**Background**

A servo or variable speed drive that slows its motor gets energy back, and the voltage of its DC bus rises. Our small drives need a braking resistor with its own cable, which turns this energy into heat. The installer bolts it to a metal panel near the drive. The drive switches it across the bus, in either polarity, and limits its average load, so no thermal switch is asked for. We expect to need 20,000 a year.

**Goals**

- Resistance of 72 ohm when cold, within 10%.
- 100 W continuously on a metal panel at 50 °C, with the case at 200 °C or less.
- A single stop of 2,000 J from that state, with the bus at up to 850 V DC.
- Dust and water jets must not reach any live part (IP65).
- A cost of 12 euros or less to make, cable included.

**Constraints**

- The panel is flat and has four tapped M4 holes on a rectangle of 98 x 60 mm.
- The room is 170 x 90 x 18 mm, cable entry included. The free cable and the heads of the four bolts may go beyond it.
- Mass: 0.5 kg at most, with the cable.
- The drive is 0.6 m away along the cable's route. It has screw terminals for the two brake poles and earth, and a clamp for a cable screen.
- Installers pull on the cable. It must bear 100 N along its length, and none of that may reach a live joint.
- Insulation between the live cores and the case must bear 2.5 kV AC for one minute.
- From the earth core to the case: 0.1 ohm at most.

---

**What the wire has to survive**

At 850 V, 72 ohm draws 11.8 A, or 10 kW, so 2,000 J arrive in 0.2 s. Little heat leaves in that time, so the wire's own mass has to take most of it. At 100 W the current is only 1.2 A.

For a fixed resistance the wire's mass goes with the fourth power of its diameter. Nichrome of 0.4 mm has 8.67 ohm/m, so I need 8.3 m, which weighs 8.8 g. The stop heats it by 2,000 / (8.8 x 0.46) = 490 K at most. With 0.3 mm wire the mass falls to 2.8 g and the rise to about 1,570 K, which melts it unless the bedding saves it. With 0.5 mm wire I need 13 m, which takes too long a core. I take 0.4 mm.

**A flat core, because 18 mm is low**

A round ceramic core is the usual way to carry such a wire. Within 18 mm, 2.75 mm walls and 1.85 mm of insulation on both sides leave 8.8 mm over the wire. One turn is then 26 mm long, and 8.3 m needs 314 turns, or 236 mm at 0.75 pitch. The room is 170 mm. Three short cores side by side would fit, but they bring three windings, six welds and links between them, and the cost aim speaks against that.

A flat core of 46 x 5 mm gives 82 + π x 5.4 = 99 mm a turn. Eighty-four turns make 8.3 m and 72 ohm, and span 62 mm of a core 73 mm long. The core is steatite, extruded with its bores, and both edges are grooved before firing so that each turn has its place. A silicate cement beds the turns.

Both cable cores should leave at the same end. A nickel strip, 4 x 0.5 mm, therefore hooks over the core's far end and returns through a bore in it. There it has the full bus voltage against the first turns, with 2 mm of steatite between. A second, forked terminal starts the winding.

**Getting heat out while keeping 2.5 kV in**

Every tenth of insulation costs temperature. I wrap the element in five plies of 0.1 mm mica paper and fill the rest with quartz sand, 1.2 mm deep over the winding. Sand does not crack as a cast filling may, and it quenches the arc if the wire ever melts. The closest live metal is the wire on its two weld tabs, 1.35 mm from the case.

Steatite plugs at both ends centre the core and serve as the mandrel for the mica. The one at the cable end has two holes for the sand. The other is shut, and its foot stands on the end cap and sets the depth of the element.

**A case with only two ends to seal**

A die-cast tray with a lid has a long joint all round to keep tight. A cast sleeve needs draft: 1° over 110 mm is 1.9 mm a side, all of it extra sand at one end. An extruded sleeve has a constant cavity and only two openings. Steel is out on mass: the same section has about 58 cm³, or 0.45 kg before anything goes in. In 6063 it is 0.16 kg.

The housing is 110 x 80 x 15 mm with a cavity of 53.6 x 9.5 mm. Solid bars beside the cavity take the 4.8 mm fixing holes on 98 x 60. Only 0.8 mm of metal remains between hole and cavity, so both seals reach past the holes and no sand lies behind that wall. The nine grooves add only some 6.5% to the surface of the top; the panel takes most of the heat.

Both seals are silicone paste for 260 °C, bonded to primed walls. The lead seal is 14 mm deep, and bare metal begins 10.5 mm under its face. The far seal is 8.5 mm deep and beds a small folded aluminium cap.

**Holding the cable without a gland**

Cores that simply leave the silicone would pass a pull to the welds. The usual M16 screen gland for a 7 mm cable has a nut of about 20 mm, too high for the room, and needs a thick wall. I use a folded connection box instead.

Its base is 1.5 mm stainless 304. Two straps, 11 mm wide, run from its side walls round the housing's end and along channels in the housing's sides, where an M4 x 6 screw holds each. The channels are 6 mm deep, which just takes strap, washer and screw head. A stainless saddle, drawn down by two M3 nuts, presses jacket and folded-back braid from 7.4 to 6.2 mm against a bridge in the floor. That grips the cable and bonds the screen. The cores behind it are bowed, so their welds carry no pull.

The straps lie at cable height, so a pull along the cable does not tip the box. Each carries 50 N over a sideways step of 15.4 mm. The weakest section lies in the box's side wall, where a window for the lid leaves 8 mm of height, or 3 mm³. If both ends of the step are held square, it sees 50 x 15.4 / 2 / 3 = 128 MPa; if the strap gave no hold, it would see twice that. 304 yields at about 205 MPa, so I rely on the housing's side to keep the strap from turning.

The lid is 0.5 mm stainless. It drops on, and four tabs are pushed into windows of the base, which saves screws. A silicone bush keeps the jacket off the sheet edges, and a seal moulded on the cable closes the end of the jacket.

At 20,000 a year, base, lid, cap, saddle and terminals are worth stamping dies. The sheet parts therefore keep one thickness each, with reliefs where bends meet. I buy the cable, screws, toothed washers, weld studs, nuts, shrink tube and tie.

**Order of assembly**

1. Push both terminals into the core, weld the wire to one, wind, and weld it to the other while taut. Cement, fit the plugs and bake.
2. Weld on the cable's cores, measure the resistance and wrap the mica.
3. Stand the housing over its cap, meter in the far seal and lower the element until its foot meets the cap. Cure.
4. Pour and vibrate the sand, then meter in the lead seal. Cure.
5. Screw on the box base with its studs, and lay in the cable with its bush and jacket seal. Fit saddle, earth lug and nuts.
6. Fit the lid, push in its tabs, finish the free end and test.

**Check against the brief**

- Resistance: met, 8.3 x 8.67 = 72 ohm nominal, with 64.8 to 79.2 allowed; each element is measured before it is closed in.
- 100 W, case at 200 °C or less: to be tested. I estimate 155 °C at the case and up to 315 °C at the wire.
- 2,000 J: met by calculation for the wire. 315 + 490 gives about 810 °C, and nichrome melts at about 1,400 °C. Whether cement and steatite take the shock is to be tested.
- IP65 for live parts: to be tested. The folded box itself is not watertight, so water can reach the earth stud, which is why that hardware is stainless.
- Cost: not costed; parts and labour have to be priced against the 12 euros before release. The single extrusion, single winding, stamped box and screwless lid serve it.
- Panel holes: met, 4.8 mm on 98 x 60.
- Room: met, 152 x 80 x 15.5 mm over the bush, within 170 x 90 x 18.
- Mass: met. I count about 0.4 kg and declare 440 g, of 500 g allowed.
- Reach: met, with 0.75 m of cable for a route of 0.6 m, three cores and a screen.
- 100 N along the cable: to be tested, both for the saddle's grip and for the base, which holds only if the housing keeps its straps square. They have 0.2 mm of play at the knee, so the stress with that play has to be worked out first; above 205 MPa the base needs thicker sheet.
- 2.5 kV: to be tested.
- Earth: to be tested. The core gives 0.0175 x 0.83 / 1.5 = 0.010 ohm and the straps about 0.002; the rest is contacts. The housing's threads stay free of anodising and the washers bite the straps.

Two weak spots stay open. A pull of 100 N away from the panel acts where the cable leaves the lid, and twists each knee of the base with 100 x 34 / 2 = 1,700 N·mm. Over 8.25 mm³ that is 206 MPa in shear, equal to 357 MPa in tension, so the base will probably take a set. Its knees must be made stronger, unless the buyer agrees to have the cable tied to the panel beside the box. The end cap is not earthed; ceramic and silicone keep it 11 mm from live metal. Either they are shown to count as reinforced insulation, or the cap gets a bond to the housing. Nothing inside can be repaired, and the resistor depends on the drive to limit its load.

design.py (build123d, millimetres) builds the pieces and their assembly, and ends with product, the parts list, where each made piece names the folder of its shop programs. Its other words: bodies: what moves as one, the first standing still; joins: how the copies of a body hold; after: joints that move first; flexible: thin and springy; cables: drawn only; order: each copy with the way it comes from, and how far; set: formed after fitting; along: threaded on before the wire is fixed; in_place: wound, tied or threaded where it sits; yearly: how many are made in a year; spec: the ratings, loads, sizes and flows of such a product; tools: tool points with their payload; harnesses: wires and cables with their ends, holds and runs, cut to length; fills: oil, gas, sand, potting or vacuum in a vessel, not drawn.

FILE: design.py
"""Flat braking resistor, 72 ohm, 100 W, IP65, with 0.75 m of screened cable."""
import math

from build123d import *


# Housing; x runs from its cable end
LENGTH, WIDTH, HEIGHT = 110, 80, 15
BODY_W, FLANGE_T, EDGE_R = 68, 1.7, 0.5
CAVITY_W, CAVITY_H, CAVITY_R = 53.6, 9.5, 0.5
GROOVES, GROOVE_PITCH, GROOVE_W, GROOVE_DEPTH = 9, 5, 3.3, 0.7
FIX_X, FIX_Y, FIX_D, FIX_SINK = 98, 60, 4.8, 5.2  # for four M4 bolts into the panel
SCREW_X, SCREW_D, SCREW_PITCH, SCREW_L = 32.5, 4, 0.7, 6  # tightened to 1.5 Nm, 0.4 of what strips the thread
TAP_DEPTH, TAP_DRILL_DEPTH = 5.1, 6.2  # blind, so that the cavity stays sealed
NOTCH_L, NOTCH_W, NOTCH_DEPTH, NOTCH_R = 2.5, 11.4, 1.5, 2  # room for the bend of each strap

# Inside of the cavity, from the cable end
SEAL_L, WELD_X = 14, 10.5  # bare metal begins 10.5 under the wet face, and both seals reach past the fixing holes
PLUG_T, PLUG_GAP, FORMER_L = 3, 4, 73  # the gaps keep the hot former off the plugs and spread the sand
FORMER_X = SEAL_L + PLUG_T + PLUG_GAP
FAR_SEAL_X = FORMER_X + FORMER_L + PLUG_GAP + PLUG_T
LINER_PLIES, LINER_PLY, LINER_PLAY_W, LINER_PLAY_H = 5, 0.1, 0.8, 0.3  # play to slide in; the sand then presses it to the walls
LINER_T = LINER_PLIES * LINER_PLY
PLUG_W, PLUG_H, PLUG_R = CAVITY_W - LINER_PLAY_W - 2 * LINER_T, CAVITY_H - LINER_PLAY_H - 2 * LINER_T, 1.5
BOSS_W, PEG_W, PEG_T, PEG_L, PEG_PLAY = 9, 7, 2.2, 4, 0.2
FILL_Y, FILL_W, FILL_H = 20, 7, 4.5  # the sand goes in here
SAND_LITRES = 0.016  # fine and dry, vibrated in until it stands level with the plug
CAP_W, CAP_H, CAP_DEPTH, CAP_T = 52.5, 9, 3.5, 0.5

# Element; x runs from the former's cable end
FORMER_W, FORMER_T = 46, 5  # leaves 1.2 between wire and liner
OHMS, WATTS, BUS_VOLTS = 72, 100, 850
AMPS = round(math.sqrt(WATTS / OHMS), 1)
WIRE_D, TURNS, WIRE_PITCH = 0.4, 84, 0.75  # 8.3 m of NiCr 80/20 at 8.67 ohm/m
WINDING_X = (FORMER_L - (TURNS - 1) * WIRE_PITCH) / 2
RIB_T, RIB_H, RIB_R = 0.3, 0.25, 2.2  # between the grooves in the former's edges
WIRE_SPAN, WELD_EDGE = 1.5, 1  # from the last turn to its weld, and from there to the tab's end
START_X = WINDING_X - WIRE_SPAN
STRIP_T, STRIP_W, TAIL_Y, TAIL_L = 0.5, 4, 7.5, FORMER_X - WELD_X  # terminals; 7.4 of creepage from the return strip to the first turn
START_Y, START_PRONG, START_BAR_X, START_BAR = -13.5, 8, -3.7, 1.7

# Connection box
BOX_L, BOX_W, BOX_H, BOX_GAP = 35, 42, 15.5, 0.3
LID_L, LID_SKIRT, LID_LIP = BOX_L - BOX_GAP, 15, 2.4
LID_T, LID_PLAY = 0.5, 0.2  # it drops over the base with this play on each side
LID_X = -BOX_GAP - LID_L / 2
LID_NOTCH, LID_RELIEF = 2.7, 0.3  # the skirts stop short of the straps
TAB_PITCH, TAB_DROP, TAB_W, TAB_L = 22.5, 4.3, 2, 1.5  # lanced, and pushed in by 45 degrees once the lid is on: they lock and earth it
TAB_X = -LID_NOTCH / 2  # the middle of a skirt, from the middle of the lid
BASE_T, BASE_Z = 1.5, 0.5  # the floor stays clear of the panel
BASE_W, FLOOR_Z = BOX_W - 2 * (LID_T + LID_PLAY), BASE_Z + BASE_T
WALL_Z = BOX_H - 2 * LID_T + math.sqrt(LID_PLAY * (2 * LID_T - LID_PLAY))  # the side walls bear the lid in its bends
BASE_RELIEF, KNEE_RELIEF_W, KNEE_RELIEF_R = 0.5, 10, 1.5  # the long relief runs out into the strap's edge, so that the knee has no notch
CATCH_W, CATCH_H, CATCH_R = 2.8, 2.4, 0.3
CATCH_Z = BOX_H - TAB_DROP - LID_PLAY + LID_T * (math.sqrt(0.5) - 0.5) - CATCH_H / 2  # each tab is bent round its window's upper edge
STRAP_W, STRAP_END, STRAP_R, SLOT_W, SLOT_L, SLOT_X = 11, 40.5, 1, 4.6, 8.5, 34
STRAP_PLAY = 0.2  # at the knee; it runs out toward the screw
STRAP_SLOPE = STRAP_PLAY / (SLOT_X + BASE_T / 2)
WASHER_T = 0.5
BUSH_D, BUSH_OUT = 8.6, 7
BUSH_FLANGE_D, BUSH_FLANGE_T, BUSH_NECK_D, BUSH_NECK_L = 12, 1, 8, 2.5  # trapped between the end walls of lid and base
BASE_X = -BOX_L + LID_T + BUSH_FLANGE_T
GRIP_X, GRIP_W, GRIP_H = -24.5, 8, 6.2  # saddle and bridge squeeze jacket and folded braid, 7.4 across, by 16%
BRIDGE_L, BRIDGE_Z = 30.5, (HEIGHT - GRIP_H) / 2
SADDLE_T, SADDLE_L, SADDLE_R, SADDLE_SLOPE, SADDLE_HOLE = 1.2, 28, 3.3, 60, 3.5
STUD_D, STUD_L, STUD_FOOT, STUD_PITCH = 3, 8, 1, 21
EARTH_X, EARTH_Y, LUG_T, EARTH_WASHER_T = -15.5, 14, 0.8, 0.4

# Cable, coiled and tied; in the product's frame
CABLE_D, CORE_D, BUNDLE_D = 7, 2.1, 4.6
AXIS_Z, LUG_Z = HEIGHT / 2, FLOOR_Z + STUD_FOOT
JACKET_SEAL_D, JACKET_SEAL_L, JACKET_SEAL_LAP = 10, 6, 3.5
JACKET_X = GRIP_X + GRIP_W / 2 + JACKET_SEAL_LAP  # the jacket runs whole under the saddle and ends here
JACKET_Z = FLOOR_Z + JACKET_SEAL_D / 2  # the middle of the flattened cable lies low in the saddle
COIL_L = 625
COIL = [[-110, 10, 20], [-170, 60, 40], [-200, 130, 55], [-160, 175, 45], [-80, 170, 20], [0, 100, 4], [0, 55, 4], [-38, 26, 4]]
SLEEVE_D, SLEEVE_BEAD_D, SLEEVE_BEAD_L, SLEEVE_BEAD_AT = 8.8, 12, 4, 0.38
BRAID_D, BRAID_L, BRAID_FOLDS, BRAID_FOLD, BRAID_LAY = 13, 11, 9, (2.6, 2.4, 1), 35
BRAID = Plane((-144.5, -17.5, 23), z_dir=(-1, -0.05, 0.2))  # the sleeve's mouth
OUT_WAY, BACK_WAY = Vector(-1, 0.05, 0.45), Vector(-1, -0.35, 0.1)  # the two passes cross in the tie
TIE = Plane((-69.5, -2.5, 9.4), x_dir=(0.15, 0.4, 0.9), z_dir=OUT_WAY + BACK_WAY)
TIE_W, TIE_T, TIE_PITCH, TIE_HEAD, TIE_HEAD_TURN = 3.6, 1.2, 7.8, (6.4, 4.6, 6.2), 150
TIE_OUT, TIE_BACK = [TIE.from_local_coords((side * TIE_PITCH / 2, 0)) for side in (1, -1)]

UP = (Align.CENTER, Align.CENTER, Align.MIN)
DOWN = (Align.CENTER, Align.CENTER, Align.MAX)
ON_EDGE = (Align.CENTER, Align.MIN)
FROM_LEFT = (Align.MIN, Align.CENTER)

# Places in the cavity, from the middle of its mouth at the cable end
ELEMENT_AT = Pos(FORMER_X, 0, 0)
FAR_END_AT = ELEMENT_AT * Pos(FORMER_L, 0, 0) * Rot(Z=180)
CAP_AT = Pos(LENGTH, 0, 0) * Rot(Y=-90)


def folded(corners, t, radii=None):
    """Section of a sheet whose middle runs through the corners; inside radii are one thickness, or as listed."""
    with BuildSketch() as section:
        with BuildLine():
            FilletPolyline(*corners, radius=[r + t / 2 for r in radii] if radii else 1.5 * t)
        trace(line_width=t)
    return section.sketch


def channel(width, left, right, t):
    """Section of a folded channel by its outside sizes, standing on its back."""
    half = (width - t) / 2
    return folded([(-half, left), (-half, t / 2), (half, t / 2), (half, right)], t)


def make_housing():
    with BuildPart() as housing:
        with BuildSketch(Plane.YZ) as profile:
            Rectangle(WIDTH, HEIGHT)
            with GridLocations(WIDTH, 0, 2, 1):
                Rectangle(WIDTH - BODY_W, HEIGHT - 2 * FLANGE_T, mode=Mode.SUBTRACT)
            fillet(profile.vertices(), EDGE_R)
            with Locations((0, (HEIGHT - GROOVE_DEPTH) / 2)), GridLocations(GROOVE_PITCH, 0, GROOVES, 1):
                Trapezoid(GROOVE_W, GROOVE_DEPTH, 45, rotation=180, mode=Mode.SUBTRACT)
            RectangleRounded(CAVITY_W, CAVITY_H, CAVITY_R, mode=Mode.SUBTRACT)
        extrude(amount=LENGTH)
        with Locations((LENGTH / 2, 0, HEIGHT / 2)), GridLocations(FIX_X, FIX_Y, 2, 2):
            CounterSinkHole(FIX_D / 2, FIX_SINK / 2, counter_sink_angle=90)
        for side in (-1, 1):
            with Locations(Plane((SCREW_X, side * BODY_W / 2, 0), z_dir=(0, side, 0))):
                Cylinder(SCREW_D / 2, TAP_DEPTH, align=DOWN, mode=Mode.SUBTRACT)
                Cylinder((SCREW_D - SCREW_PITCH) / 2, TAP_DRILL_DEPTH, align=DOWN, mode=Mode.SUBTRACT)
            with BuildSketch(Plane((0, side * BODY_W / 2, 0), x_dir=(1, 0, 0), z_dir=(0, side, 0))):
                RectangleRounded(2 * NOTCH_L, NOTCH_W, NOTCH_R)
            extrude(amount=NOTCH_DEPTH, both=True, mode=Mode.SUBTRACT)
    return housing.part


def make_liner():  # plies of mica paper, wrapped tight round both plugs
    with BuildPart() as liner:
        with BuildSketch(Plane.YZ.offset(WELD_X)):
            RectangleRounded(PLUG_W + 2 * LINER_T, PLUG_H + 2 * LINER_T, PLUG_R + LINER_T)
            RectangleRounded(PLUG_W, PLUG_H, PLUG_R, mode=Mode.SUBTRACT)
        extrude(amount=FAR_SEAL_X - WELD_X)
    return liner.part


def make_former():  # flat ceramic core with a groove for each turn in both edges, and bores for pegs and terminals
    lean = math.degrees(math.atan(WIRE_PITCH / 2 / (FORMER_T + WIRE_D)))
    with BuildPart() as former:
        with BuildSketch(Plane.YZ):
            SlotOverall(FORMER_W, FORMER_T)
            SlotOverall(PEG_W + PEG_PLAY, PEG_T + PEG_PLAY, mode=Mode.SUBTRACT)
            with GridLocations(2 * TAIL_Y, 0, 2, 1):
                SlotCenterToCenter(STRIP_W, 2 * STRIP_T, mode=Mode.SUBTRACT)
        extrude(amount=FORMER_L)
        for side in (-1, 1):
            middle = (FORMER_L / 2 - side * WIRE_PITCH / 4, side * (FORMER_W / 2 + RIB_H - RIB_R))
            with Locations(middle), GridLocations(WIRE_PITCH, 0, TURNS, 1):
                Cylinder(RIB_R, RIB_T, rotation=(0, 90 + side * lean, 0))
    return former.part


def wire_crossings():
    """Ends of the wire's straight runs, over and under the former in turn; the first and last lie on the terminals."""
    z, edge = (FORMER_T + WIRE_D) / 2, (FORMER_W - FORMER_T) / 2
    runs = [(START_X, START_Y + STRIP_W / 2, -edge, z + STRIP_T)]
    for n in range(2 * TURNS - 1):
        runs.append((WINDING_X + n * WIRE_PITCH / 2, *((edge, -edge, z) if n % 2 else (-edge, edge, -z))))
    runs.append((FORMER_L - START_X, edge, TAIL_Y - STRIP_W / 2, z + STRIP_T))
    return [(Vector(x, y0, z), Vector(x, y1, z)) for x, y0, y1, z in runs]


def make_winding():  # one spaced layer of resistance wire, taut in the grooves
    runs = wire_crossings()
    with BuildPart() as winding:
        with BuildLine():
            for (start, end), (onward, _) in zip(runs, runs[1:]):
                Line(start, end)
                TangentArc(end, onward, tangent=end - start)
            Line(*runs[-1])
        with BuildSketch(Plane(runs[0][0], z_dir=(0, -1, 0))):
            Circle(WIRE_D / 2)
        sweep()
    return winding.part


def terminal_tab(root):
    """Section of a strip that comes from root, climbs the former's end at x = 0 and lies on its face."""
    x, z = -1.5 * STRIP_T, (FORMER_T + STRIP_T) / 2
    return folded([(root, 0), (x, 0), (x, z), (START_X + WELD_EDGE, z)], STRIP_T)


def make_start_terminal():  # a fork: the prong sticks in the former's bore, the tab takes the wire
    with BuildPart() as terminal:
        with BuildSketch():
            with Locations((-TAIL_L, -TAIL_Y)):
                Rectangle(TAIL_L + START_PRONG, STRIP_W, align=FROM_LEFT)
            with Locations((START_BAR_X, (START_Y - TAIL_Y) / 2)):
                Rectangle(START_BAR, -START_Y - TAIL_Y, align=FROM_LEFT)
        extrude(amount=STRIP_T / 2, both=True)
        with BuildSketch(Plane.XZ.offset(-START_Y)):
            add(terminal_tab(START_BAR_X))
        extrude(amount=STRIP_W / 2, both=True)
    return terminal.part


def make_return_terminal():  # hooked over the former's far end, it leads back through the other bore
    with BuildPart() as terminal:
        with BuildSketch(Plane.XZ):
            add(terminal_tab(FORMER_L + TAIL_L))
        extrude(amount=STRIP_W / 2, both=True)
    return terminal.part


def plug_body():
    """A plate whose boss bears on the former's end at x = 0, and whose peg centres it."""
    with BuildPart() as body:
        with BuildSketch(Plane.YZ.offset(-PLUG_GAP)):
            RectangleRounded(PLUG_W, PLUG_H, PLUG_R)
        extrude(amount=-PLUG_T)
        with BuildSketch(Plane.YZ):
            SlotOverall(BOSS_W, FORMER_T)
        extrude(amount=-PLUG_GAP)
        with BuildSketch(Plane.YZ):
            SlotOverall(PEG_W, PEG_T)
        extrude(amount=PEG_L)
        chamfer(body.faces().sort_by(Axis.X)[-1].edges(), 0.4)
    return body.part


def make_plug():  # lets the tails out and the sand in
    with BuildPart() as plug:
        add(plug_body())
        with BuildSketch(Plane.YZ.offset(-PLUG_GAP)):
            with GridLocations(2 * TAIL_Y, 0, 2, 1):
                SlotCenterToCenter(STRIP_W, 2 * STRIP_T)
            with GridLocations(2 * FILL_Y, 0, 2, 1):
                SlotOverall(FILL_W, FILL_H)
        extrude(amount=-PLUG_T, mode=Mode.SUBTRACT)
    return plug.part


def make_far_plug():  # shut; its foot stands on the end cap and sets the depth of the element and of both seals
    with BuildPart() as plug:
        add(plug_body())
        with BuildSketch(Plane.YZ.offset(-PLUG_GAP - PLUG_T)):
            SlotOverall(BOSS_W, FORMER_T)
        extrude(amount=FAR_SEAL_X + CAP_T - LENGTH)
    return plug.part


def make_end_cap():
    with BuildPart() as cap:
        with BuildSketch(Plane.XZ):
            add(channel(CAP_H, CAP_DEPTH, CAP_DEPTH, CAP_T))
        extrude(amount=CAP_W / 2 - 2 * CAP_T, both=True)
        with BuildSketch(Plane.YZ):
            add(channel(CAP_W, CAP_DEPTH, CAP_DEPTH, CAP_T))
        extrude(amount=CAP_H / 2 - 2 * CAP_T, both=True)
    return cap.part


def make_lead_seal():  # silicone on the plug and the packed sand, over both welds of the cores
    with BuildPart() as seal:
        with BuildSketch(Plane.YZ):
            RectangleRounded(CAVITY_W, CAVITY_H, CAVITY_R)
        extrude(amount=SEAL_L)
        with BuildSketch(Plane.YZ), GridLocations(2 * TAIL_Y, 0, 2, 1):
            Circle(CORE_D / 2)
        extrude(amount=WELD_X, mode=Mode.SUBTRACT)
        with BuildSketch(Plane.YZ.offset(WELD_X)), GridLocations(2 * TAIL_Y, 0, 2, 1):
            Rectangle(STRIP_W, STRIP_T)
        extrude(amount=SEAL_L - WELD_X, mode=Mode.SUBTRACT)
        add(make_liner(), mode=Mode.SUBTRACT)
    return seal.part


def make_far_seal():  # silicone bed of the end cap; with the shut plug, it keeps that unearthed cap 11 from live metal
    with BuildPart() as seal:
        with BuildSketch(Plane.YZ.offset(FAR_SEAL_X)):
            RectangleRounded(CAVITY_W, CAVITY_H, CAVITY_R)
        extrude(amount=LENGTH - CAP_T - FAR_SEAL_X)
        add([CAP_AT * make_end_cap(), FAR_END_AT * make_far_plug()], mode=Mode.SUBTRACT)
    return seal.part


def make_box_base():  # its knees lie on the housing's end
    t = BASE_T
    bend_z, neck = BASE_Z + 2 * t, -2 * t - KNEE_RELIEF_W
    with BuildPart() as base:
        with BuildSketch(Plane.XY.offset(AXIS_Z)):
            wall_y, knee_y = (BASE_W - t) / 2, (BODY_W + t) / 2 + STRAP_PLAY
            tip = (STRAP_END, knee_y - STRAP_SLOPE * (STRAP_END + t / 2))
            add(folded([(-3 * t, wall_y), (-t / 2, wall_y), (-t / 2, knee_y), tip], t))
        extrude(amount=STRAP_W / 2, both=True)
        fillet(base.faces().sort_by(Axis.X)[-1].edges().sort_by(SortBy.LENGTH)[:2], STRAP_R)
        with Locations((neck + KNEE_RELIEF_W / 2, wall_y, 0)):
            Box(KNEE_RELIEF_W, t, WALL_Z, align=UP)
        mirror(about=Plane.XZ)
        with BuildSketch(Plane.YZ.offset(BASE_X)), Locations((0, BASE_Z)):
            add(channel(BASE_W, WALL_Z - BASE_Z, WALL_Z - BASE_Z, t))
        extrude(amount=neck - BASE_X)
        with BuildSketch(Plane.XZ) as reliefs:  # at both ends of the walls' bends
            top = bend_z + KNEE_RELIEF_R
            Polygon((neck, 0), (-2 * t, 0), (-2 * t, AXIS_Z - STRAP_W / 2), (neck + 2 * KNEE_RELIEF_R, top), (neck, top), align=None)
            fillet(reliefs.vertices().group_by(Axis.Y)[-1], KNEE_RELIEF_R)
            with Locations((BASE_X + t, 0)):
                Rectangle(2 * t, bend_z + BASE_RELIEF, align=ON_EDGE)
        extrude(amount=BOX_W / 2, both=True, mode=Mode.SUBTRACT)
        with BuildSketch(Plane.XZ):
            add(folded([(BASE_X + t / 2, BOX_H - 2 * LID_T), (BASE_X + t / 2, BASE_Z + t / 2), (-BOX_GAP, BASE_Z + t / 2)], t))
        extrude(amount=BASE_W / 2 - 2 * t, both=True)
        for z, mode in ((FLOOR_Z, Mode.ADD), (BASE_Z, Mode.SUBTRACT)):  # the bridge under the cable
            with BuildSketch(Plane.YZ.offset(GRIP_X)), Locations((0, z)):
                Trapezoid(BRIDGE_L, BRIDGE_Z - FLOOR_Z, 45, align=ON_EDGE)
            extrude(amount=GRIP_W / 2, both=True, mode=mode)
        with BuildSketch(Plane.XZ):
            with Locations((SLOT_X, AXIS_Z)):
                SlotOverall(SLOT_L, SLOT_W)
            with Locations((LID_X + TAB_X, CATCH_Z)), GridLocations(TAB_PITCH, 0, 2, 1):
                RectangleRounded(CATCH_W, CATCH_H, CATCH_R)
        extrude(amount=WIDTH / 2, both=True, mode=Mode.SUBTRACT)
        with BuildSketch(Plane.YZ.offset(BASE_X)):  # the bush is laid in from above
            SlotCenterPoint((0, BOX_H), (0, AXIS_Z), BUSH_NECK_D)
        extrude(amount=t, mode=Mode.SUBTRACT)
    return base.part


def make_lid_blank():  # built on its back, its tabs still flush
    t = LID_T
    with BuildPart() as lid:
        with BuildSketch(Plane.YZ.offset(-LID_L / 2)):
            add(channel(BOX_W, LID_SKIRT, LID_SKIRT, t))
        extrude(amount=LID_L - LID_NOTCH)
        with Locations((t - LID_L / 2, 0, 0)):
            Box(2 * t, BOX_W, 2 * t + LID_RELIEF, align=UP, mode=Mode.SUBTRACT)
        with BuildSketch(Plane.XZ):
            add(channel(LID_L, LID_SKIRT, LID_LIP, t))
        extrude(amount=BOX_W / 2 - 2 * t, both=True)
        with BuildSketch(Plane.YZ.offset(-LID_L / 2)):  # the slot goes over the bush
            SlotCenterPoint((0, LID_SKIRT), (0, BOX_H - AXIS_Z), BUSH_D + 2 * LID_PLAY)
        extrude(amount=t, mode=Mode.SUBTRACT)
    return lid.part


def make_box_lid():
    t, y, reach = LID_T, (BOX_W - LID_T) / 2, TAB_L * math.sqrt(0.5)
    tabs = [Plane.YZ.offset(TAB_X + side * TAB_PITCH / 2) for side in (-1, 1)]
    with BuildPart() as lid:
        add(make_lid_blank())
        with BuildSketch(*tabs), Locations((0, TAB_DROP - t)):
            Rectangle(BOX_W, TAB_L + t, align=ON_EDGE)
        extrude(amount=TAB_W / 2, both=True, mode=Mode.SUBTRACT)
        with BuildSketch(*tabs):
            add(folded([(y, TAB_DROP - t), (y, TAB_DROP), (y - reach, TAB_DROP + reach)], t))
            mirror(about=Plane.YZ)
        extrude(amount=TAB_W / 2, both=True)
    return lid.part


def make_bush():  # keeps the jacket off the edges of lid and base; z runs outward from the base's end wall
    with BuildPart() as bush:
        Cylinder(BUSH_FLANGE_D / 2, BUSH_FLANGE_T, align=UP)
        Cylinder(BUSH_D / 2, BUSH_FLANGE_T + LID_T + BUSH_OUT, align=UP)
        Cylinder(BUSH_NECK_D / 2, BUSH_NECK_L, align=DOWN)
        fillet(bush.edges().sort_by(Axis.Z)[-1], 0.4)
        Hole(CABLE_D / 2)
    return bush.part


def saddle_corners():
    """Corners of the saddle's middle line; its feet seat on the studs' flanges."""
    slope, r, foot = math.radians(SADDLE_SLOPE), SADDLE_R + SADDLE_T / 2, SADDLE_T / 2
    rise = GRIP_H - STUD_FOOT - r + r / math.cos(slope)
    half = rise / math.tan(slope)
    return [(-SADDLE_L / 2, foot), (-half, foot), (0, foot + rise), (half, foot), (SADDLE_L / 2, foot)]


def make_saddle():  # cord grip and screen bond, over the jacket with its braid folded back
    with BuildPart() as saddle:
        with BuildSketch(Plane.YZ):
            add(folded(saddle_corners(), SADDLE_T, (SADDLE_T, SADDLE_R, SADDLE_T)))
        extrude(amount=GRIP_W / 2, both=True)
        with GridLocations(0, STUD_PITCH, 1, 2):
            Hole(SADDLE_HOLE / 2)
    return saddle.part


def make_jacket_seal():  # moulded into the braid's fold and between the cores: it keeps water out of the cable and stops against the saddle
    with BuildPart() as seal:
        with BuildSketch(Plane.YZ.offset(-JACKET_SEAL_LAP)):
            Circle(JACKET_SEAL_D / 2)
            Circle(BUNDLE_D / 2, mode=Mode.SUBTRACT)
        extrude(amount=JACKET_SEAL_L)
        with BuildSketch(Plane.YZ):
            Circle(CABLE_D / 2)
        extrude(amount=-JACKET_SEAL_LAP, mode=Mode.SUBTRACT)
    return seal.part


def make_screw():  # ISO 4762 M4 x 6
    with BuildPart() as screw:
        Cylinder(3.5, 4, align=UP)
        Cylinder(SCREW_D / 2, SCREW_L, align=DOWN)
        ends = screw.edges().filter_by(GeomType.CIRCLE).sort_by(Axis.Z)
        chamfer([ends[0], ends[-1]], 0.4)
        with BuildSketch(Plane.XY.offset(4)):
            RegularPolygon(1.5, 6, major_radius=False)
        extrude(amount=-2.2, mode=Mode.SUBTRACT)
    return screw.part


def make_toothed_washer(bore, outside, height, teeth):  # DIN 6797 A, as tightened
    with BuildPart() as washer:
        with BuildSketch():
            Circle(outside / 2)
            Circle(bore / 2, mode=Mode.SUBTRACT)
            with PolarLocations(outside / 2, teeth):
                Rectangle((outside - bore) / 2, 2 * height, mode=Mode.SUBTRACT)
        extrude(amount=height)
    return washer.part


def make_earth_stud():  # ISO 13918 PT M3 x 8
    with BuildPart() as stud:
        Cylinder(2.25, STUD_FOOT, align=UP)
        Cylinder(STUD_D / 2, STUD_L, align=UP)
        chamfer(stud.edges().sort_by(Axis.Z)[-1], 0.3)
    return stud.part


def make_earth_nut():  # ISO 4032 M3
    with BuildPart() as nut:
        with BuildSketch():
            RegularPolygon(2.75, 6, major_radius=False)
            Circle(STUD_D / 2, mode=Mode.SUBTRACT)
        extrude(amount=2.4)
    return nut.part


def make_end_sleeve():  # heat-shrink tube as shrunk, with its bead; from its place in the tie
    with BuildPart() as sleeve:
        with BuildLine():
            lead = Line(-BACK_WAY * TIE_W, BACK_WAY * TIE_W / 2)
            path = Spline(lead @ 1, BRAID.origin - TIE_BACK, tangents=(BACK_WAY, BRAID.z_dir))
        with BuildSketch(Plane(lead @ 0, z_dir=BACK_WAY)):
            Circle(SLEEVE_D / 2)
            Circle(CABLE_D / 2, mode=Mode.SUBTRACT)
        sweep()
        with BuildSketch(Plane(path @ SLEEVE_BEAD_AT, z_dir=path % SLEEVE_BEAD_AT)):
            Circle(SLEEVE_BEAD_D / 2)
            Circle((SLEEVE_D + CABLE_D) / 4, mode=Mode.SUBTRACT)
        extrude(amount=SLEEVE_BEAD_L / 2, both=True)
        fillet(sleeve.edges().filter_by(GeomType.CIRCLE).group_by(SortBy.RADIUS)[-1], 1.4)
    return sleeve.part


def make_braid_end():  # the cable's screen, pushed back into a bunch
    with BuildPart() as braid:
        Cylinder(SLEEVE_D / 2 + 0.5, BRAID_L, align=UP)
        for row, across in enumerate((BRAID_D - 2, BRAID_D, BRAID_D, BRAID_D - 2)):
            with Locations((0, 0, (row + 0.5) * BRAID_L / 4)), PolarLocations((across - BRAID_FOLD[0]) / 2, BRAID_FOLDS, 180 / BRAID_FOLDS * row):
                Box(*BRAID_FOLD, rotation=(BRAID_LAY * (-1) ** row, 0, 0))
        Hole(CABLE_D / 2)
    return braid.part


def make_cable_tie():  # closed round the cable and its sleeved end
    with BuildPart() as tie:
        with Locations(Pos(-TIE_PITCH / 2, 0) * Rot(Z=TIE_HEAD_TURN) * Pos(0, (SLEEVE_D + TIE_HEAD[1]) / 2)):
            Box(*TIE_HEAD)
        fillet(tie.edges(), 1)
        with BuildSketch():
            SlotCenterPoint((-TIE_T / 4, 0), (-TIE_PITCH / 2, 0), SLEEVE_D + 2 * TIE_T)
        extrude(amount=TIE_W / 2, both=True)
        for at, way, across in ((TIE_OUT, OUT_WAY, CABLE_D), (TIE_BACK, BACK_WAY, SLEEVE_D)):
            with Locations(TIE.location.inverse() * Plane(at, z_dir=way).location):
                Hole(across / 2)
    return tie.part


if __name__ == "__main__":
    axis = Pos(0, 0, AXIS_Z)
    sides = [axis * Rot(X=turn) * Pos(SCREW_X, 0, BODY_W / 2 + BASE_T) for turn in (90, -90)]
    studs = [(Pos(EARTH_X, EARTH_Y, FLOOR_Z), LUG_T), *((Pos(GRIP_X, side * STUD_PITCH / 2, BRIDGE_Z), SADDLE_T) for side in (-1, 1))]
    seats = [at * Pos(0, 0, STUD_FOOT + clamped) for at, clamped in studs]  # on the earth lug, and on the saddle's feet
    assembly = Compound(children=[
        axis * make_housing(),  # Housing-1
        axis * make_liner(),  # Liner-1
        axis * ELEMENT_AT * make_former(),  # Former-1
        axis * ELEMENT_AT * make_winding(),  # Winding-1
        axis * ELEMENT_AT * make_start_terminal(),  # Start terminal-1
        axis * FAR_END_AT * Pos(0, -TAIL_Y, 0) * make_return_terminal(),  # Return terminal-1
        axis * ELEMENT_AT * make_plug(),  # Plug-1
        axis * FAR_END_AT * make_far_plug(),  # Far plug-1
        axis * make_lead_seal(),  # Lead seal-1
        axis * make_far_seal(),  # Far seal-1
        axis * CAP_AT * make_end_cap(),  # End cap-1
        Pos(0, 0, 0) * make_box_base(),  # Box base-1
        Pos(LID_X, 0, BOX_H) * Rot(X=180) * make_box_lid(),  # Box lid-1
        Pos(BASE_X, 0, AXIS_Z) * Rot(Y=-90) * make_bush(),  # Bush-1
        Pos(GRIP_X, 0, BRIDGE_Z + STUD_FOOT) * make_saddle(),  # Saddle-1
        Pos(JACKET_X, 0, JACKET_Z) * make_jacket_seal(),  # Jacket seal-1
        *[at * make_toothed_washer(4.3, 8, WASHER_T, 8) for at in sides],  # Side washer
        *[at * Pos(0, 0, WASHER_T) * make_screw() for at in sides],  # Side screw
        *[at * make_earth_stud() for at, _ in studs],  # Earth stud
        *[at * make_toothed_washer(3.2, 6, EARTH_WASHER_T, 6) for at in seats],  # Earth washer
        *[at * Pos(0, 0, EARTH_WASHER_T) * make_earth_nut() for at in seats],  # Earth nut
        Pos(TIE_BACK) * make_end_sleeve(),  # End sleeve-1
        BRAID.location * make_braid_end(),  # Braid end-1
        TIE.location * make_cable_tie(),  # Cable tie-1
    ])

product = {
    "name": "Flat braking resistor, 72 ohm 100 W, with screened cable",
    "yearly": 20000,
    "pieces": {
        "Housing": {"folder": "housing", "material": "aluminium 6063-T6", "finish": "matt silver anodised aluminium"},
        "Liner": {"folder": "liner", "material": "insulation winding", "finish": "#c9bd9c mica"},  # glass-backed mica paper
        "Former": {"folder": "former", "material": "ceramic steatite", "finish": "white ceramic"},
        "Winding": {"folder": "winding", "material": "nichrome", "finish": "stainless steel", "flexible": True},
        "Start terminal": {"folder": "start_terminal", "material": "nickel alloy 200", "finish": "nickel alloy 200"},
        "Return terminal": {"folder": "return_terminal", "material": "nickel alloy 200", "finish": "nickel alloy 200"},
        "Plug": {"folder": "plug", "material": "ceramic steatite", "finish": "white ceramic"},
        "Far plug": {"folder": "far_plug", "material": "ceramic steatite", "finish": "white ceramic"},
        "Lead seal": {"folder": "lead_seal", "material": "silicone", "finish": "#8c2a26 rubber"},
        "Far seal": {"folder": "far_seal", "material": "silicone", "finish": "#8c2a26 rubber"},
        "Jacket seal": {"folder": "jacket_seal", "material": "silicone", "finish": "#8c2a26 rubber"},
        "End cap": {"folder": "end_cap", "material": "aluminium 5052-H32", "finish": "aluminium"},
        "Box base": {"folder": "box_base", "material": "stainless steel 304", "finish": "stainless steel"},
        "Box lid": {"folder": "box_lid", "material": "stainless steel 304", "finish": "stainless steel", "set": True},
        "Bush": {"folder": "bush", "material": "silicone", "finish": "black rubber"},
        "Saddle": {"folder": "saddle", "material": "stainless steel 304", "finish": "stainless steel"},
        "Side screw": {"bought": "ISO4762 M4x6", "finish": "zinc steel"},
        "Side washer": {"bought": "toothed lock washer M4, DIN 6797 A", "material": "spring steel", "finish": "zinc steel", "grams": 0.15},
        "Earth stud": {"bought": "weld stud M3 x 8, ISO 13918 PT, stainless A2", "material": "stainless steel 304", "finish": "stainless steel", "grams": 0.4,
                       "threads": [{"male": True, "d": STUD_D, "pitch": 0.5, "from": [0, 0, 2], "to": [0, 0, STUD_L]}]},
        "Earth washer": {"bought": "toothed lock washer M3, DIN 6797 A, stainless", "material": "stainless spring steel 301", "finish": "stainless steel", "grams": 0.07},
        "Earth nut": {"bought": "ISO4032 M3", "material": "stainless steel 304", "finish": "stainless steel"},
        "End sleeve": {"bought": "heat-shrink tube 12/4, adhesive lined, 85 long", "material": "rubber", "finish": "matt black rubber", "grams": 1.5},
        "Braid end": {"bought": "screen braid of the cable, tinned copper", "material": "copper", "finish": "nickel", "grams": 1},  # part of the cable, not bought apart
        "Cable tie": {"bought": "cable tie 3.6 x 140, nylon, 180 N", "material": "pa66", "finish": "black plastic", "grams": 0.4, "flexible": True},
    },
    "bodies": {"resistor": ["Housing-1"]},
    "joins": [
        ["Winding-1", "Start terminal-1", "weld"], ["Winding-1", "Return terminal-1", "weld"],  # parallel-gap welds, made while the wire is taut
        # A coat of silicate cement beds the turns and holds terminals and plugs; it is baked in a jig that keeps the plugs in line.
        *[[copy, "Former-1", "glue"] for copy in ("Winding-1", "Start terminal-1", "Return terminal-1", "Plug-1", "Far plug-1")],
        ["Liner-1", "Plug-1", "glue"], ["Liner-1", "Far plug-1", "glue"],  # by a smear of the seals' silicone
        *[[f"Earth stud-{n}", "Box base-1", "weld"] for n in (1, 2, 3)],  # capacitor discharge, in a jig that backs the bridge
        ["Lead seal-1", "Housing-1", "glue"], ["Far seal-1", "Housing-1", "glue"],  # the silicone is its own glue, on primed walls
        ["End cap-1", "Far seal-1", "glue"],
        ["Box lid-1", "Box base-1", "stake"],
        ["Cable tie-1", "End sleeve-1", "tie"],
        ["Braid end-1", "End sleeve-1", "glue"],  # the sleeve's adhesive wets it, but it hangs on the cable's screen
    ],
    "order": [
        {"put": ["Former-1"]},
        {"put": ["Start terminal-1"], "from": [-1, 0, 0], "travel": 15},
        {"put": ["Return terminal-1"], "from": [1, 0, 0], "travel": 90},
        {"put": ["Winding-1"], "in_place": "wound"},
        {"put": ["Far plug-1"], "from": [1, 0, 0], "travel": 10},
        {"put": ["Plug-1"], "from": [-1, 0, 0], "travel": 20},  # the cement is baked before the cores are welded on
        {"put": ["Liner-1"], "in_place": "wound"},
        {"group": "case", "steps": [  # it stands on a plate, cable end up, until the lead seal has cured
            {"put": ["Housing-1"]},
            {"put": ["End cap-1"], "from": [1, 0, 0], "travel": 15},
            {"put": ["Far seal-1"], "in_place": "poured"}]},
        {"put": ["@case"], "from": [1, 0, 0], "travel": 120},  # the element goes down into the wet silicone until its foot meets the cap
        {"put": ["Lead seal-1"], "in_place": "poured"},  # once the far seal has set and the sand is in
        {"group": "box", "steps": [
            {"put": ["Box base-1"]},
            {"put": ["Earth stud-1", "Earth stud-2", "Earth stud-3"], "from": [0, 0, 1], "travel": 20}]},
        {"put": ["@box"], "from": [-1, 0, 0], "travel": 50},  # under the lifted cable
        {"put": ["Side washer-1"], "from": [0, -1, 0], "travel": 15},
        {"put": ["Side screw-1"], "from": [0, -1, 0], "travel": 15},
        {"put": ["Side washer-2"], "from": [0, 1, 0], "travel": 15},
        {"put": ["Side screw-2"], "from": [0, 1, 0], "travel": 15},
        {"put": ["Bush-1", "Jacket seal-1"], "from": [0, 0, 1], "travel": 20},  # laid in with the cable, which got both on the bench
        {"put": ["Saddle-1"], "from": [0, 0, 1], "travel": 20},
        {"put": ["Earth washer-1", "Earth washer-2", "Earth washer-3"], "from": [0, 0, 1], "travel": 20},
        {"put": ["Earth nut-1", "Earth nut-2", "Earth nut-3"], "from": [0, 0, 1], "travel": 20},
        {"put": ["Box lid-1"], "from": [0, 0, 1], "travel": 25},
        {"put": ["End sleeve-1"], "in_place": "threaded"},
        {"put": ["Braid end-1"], "from": list(BRAID.z_dir), "travel": 50},  # the bared screen is pushed back, not put on
        {"put": ["Cable tie-1"], "in_place": "tied"},
    ],
    "harnesses": [{
        "name": "Brake cable", "after": "Plug-1",
        "ends": {
            "start": {"on": "Start terminal-1", "by": "weld", "at": [WELD_X, -TAIL_Y, AXIS_Z], "out": [-1, 0, 0]},
            "return": {"on": "Return terminal-1", "by": "weld", "at": [WELD_X, TAIL_Y, AXIS_Z], "out": [-1, 0, 0]},
            "earth": {"on": "Earth stud-1", "by": "ring M3", "at": [EARTH_X, EARTH_Y, LUG_Z], "out": [1, -0.45, 0], "row": [0, 0, 1], "after": "Bush-1"},
            "inner": {"on": "Jacket seal-1", "by": "strip", "at": [JACKET_X, 0, JACKET_Z], "along": [1, 0, 0], "after": "Jacket seal-1"},
            "outer": {"on": "Braid end-1", "by": "strip", "at": list(BRAID.offset(BRAID_L / 2).origin), "along": list(BRAID.z_dir)},
            "brown": {"by": "open", "at": [-183, -46, 20.5], "out": [0.92, 0.38, 0.1]},
            "white": {"by": "open", "at": [-182, -48, 18.5], "out": [0.96, 0.27, 0.1]},
            "green": {"by": "open", "at": [-183, -41, 19], "out": [0.98, 0.2, 0]},
        },
        "holds": {
            "grip": {"by": "Saddle-1", "on": "Box base-1", "at": [GRIP_X, 0, AXIS_Z], "along": [-1, 0, 0], "after": "Saddle-1"},
            "tie out": {"by": "Cable tie-1", "at": list(TIE_OUT), "along": OUT_WAY, "after": "Cable tie-1"},
            "tie back": {"by": "Cable tie-1", "at": list(TIE_BACK), "along": BACK_WAY, "after": "Cable tie-1"},
        },
        "runs": [
            ["start", 31, [-5, -8, 9.5], "inner"], ["return", 31, [-5, 8, 9.5], "inner"],  # bowed, so that no pull reaches the welds
            ["earth", 27.5, [-3.5, 4, 5], "inner"],
            ["inner", 7.5, "grip", 45.2, "tie out"],
            ["tie out", COIL_L, *COIL, "tie back"],
            ["tie back", 83.3, "outer"],
            ["outer", 46, "brown"], ["outer", 48, "white"], ["outer", 43, "green"],
        ],
        # Black silicone jacket; the cores bear 250 C, and are etched where the seals take them.
        "cables": [{"kind": "3x1.5 screened PTFE cable 1000 V", "d": CABLE_D, "from": "inner", "to": "outer",
                    "cores": [["R+", "1", "1", "brown", AMPS], ["R-", "2", "2", "white", AMPS], ["PE", "3", "3", "green-yellow", 0]]}],
        "wires": [
            ["R+", "start.1", "inner.1", "1.5 mm2 brown PTFE 1000 V", AMPS], ["R+", "outer.1", "brown.1", "1.5 mm2 brown PTFE 1000 V", AMPS],
            ["R-", "return.1", "inner.2", "1.5 mm2 white PTFE 1000 V", AMPS], ["R-", "outer.2", "white.1", "1.5 mm2 white PTFE 1000 V", AMPS],
            ["PE", "earth.1", "inner.3", "1.5 mm2 green-yellow PTFE 1000 V"], ["PE", "outer.3", "green.1", "1.5 mm2 green-yellow PTFE 1000 V"],
        ],
    }],
    "fills": [{"in": "Housing-1", "of": "quartz sand", "litres": SAND_LITRES}],
    # ka is the prospective current of the drive's supply, which the drive's fuses break.
    "spec": {"volts": BUS_VOLTS, "amps": AMPS, "watts": WATTS, "watts_lost": WATTS, "ohms": OHMS, "hz": 0, "ka": 5, "ip": 65, "cooling": "AN",
             "hot": {"Winding-1": 400}, "celsius": [-25, 85], "size": [None, WIDTH, None], "grams": 440,
             "swap": {"pull": [0, 0, 1], "grip": "Housing-1", "release": "four M4 bolts", "live": False, "tools": True},
             "loads": [{"on": "Saddle-1", "newtons": 100, "way": [-1, 0, 0], "at": [GRIP_X, 0, AXIS_Z]}],  # a pull on the cable
             "mates": [["Housing-1", "holes 98x60"]]},
}
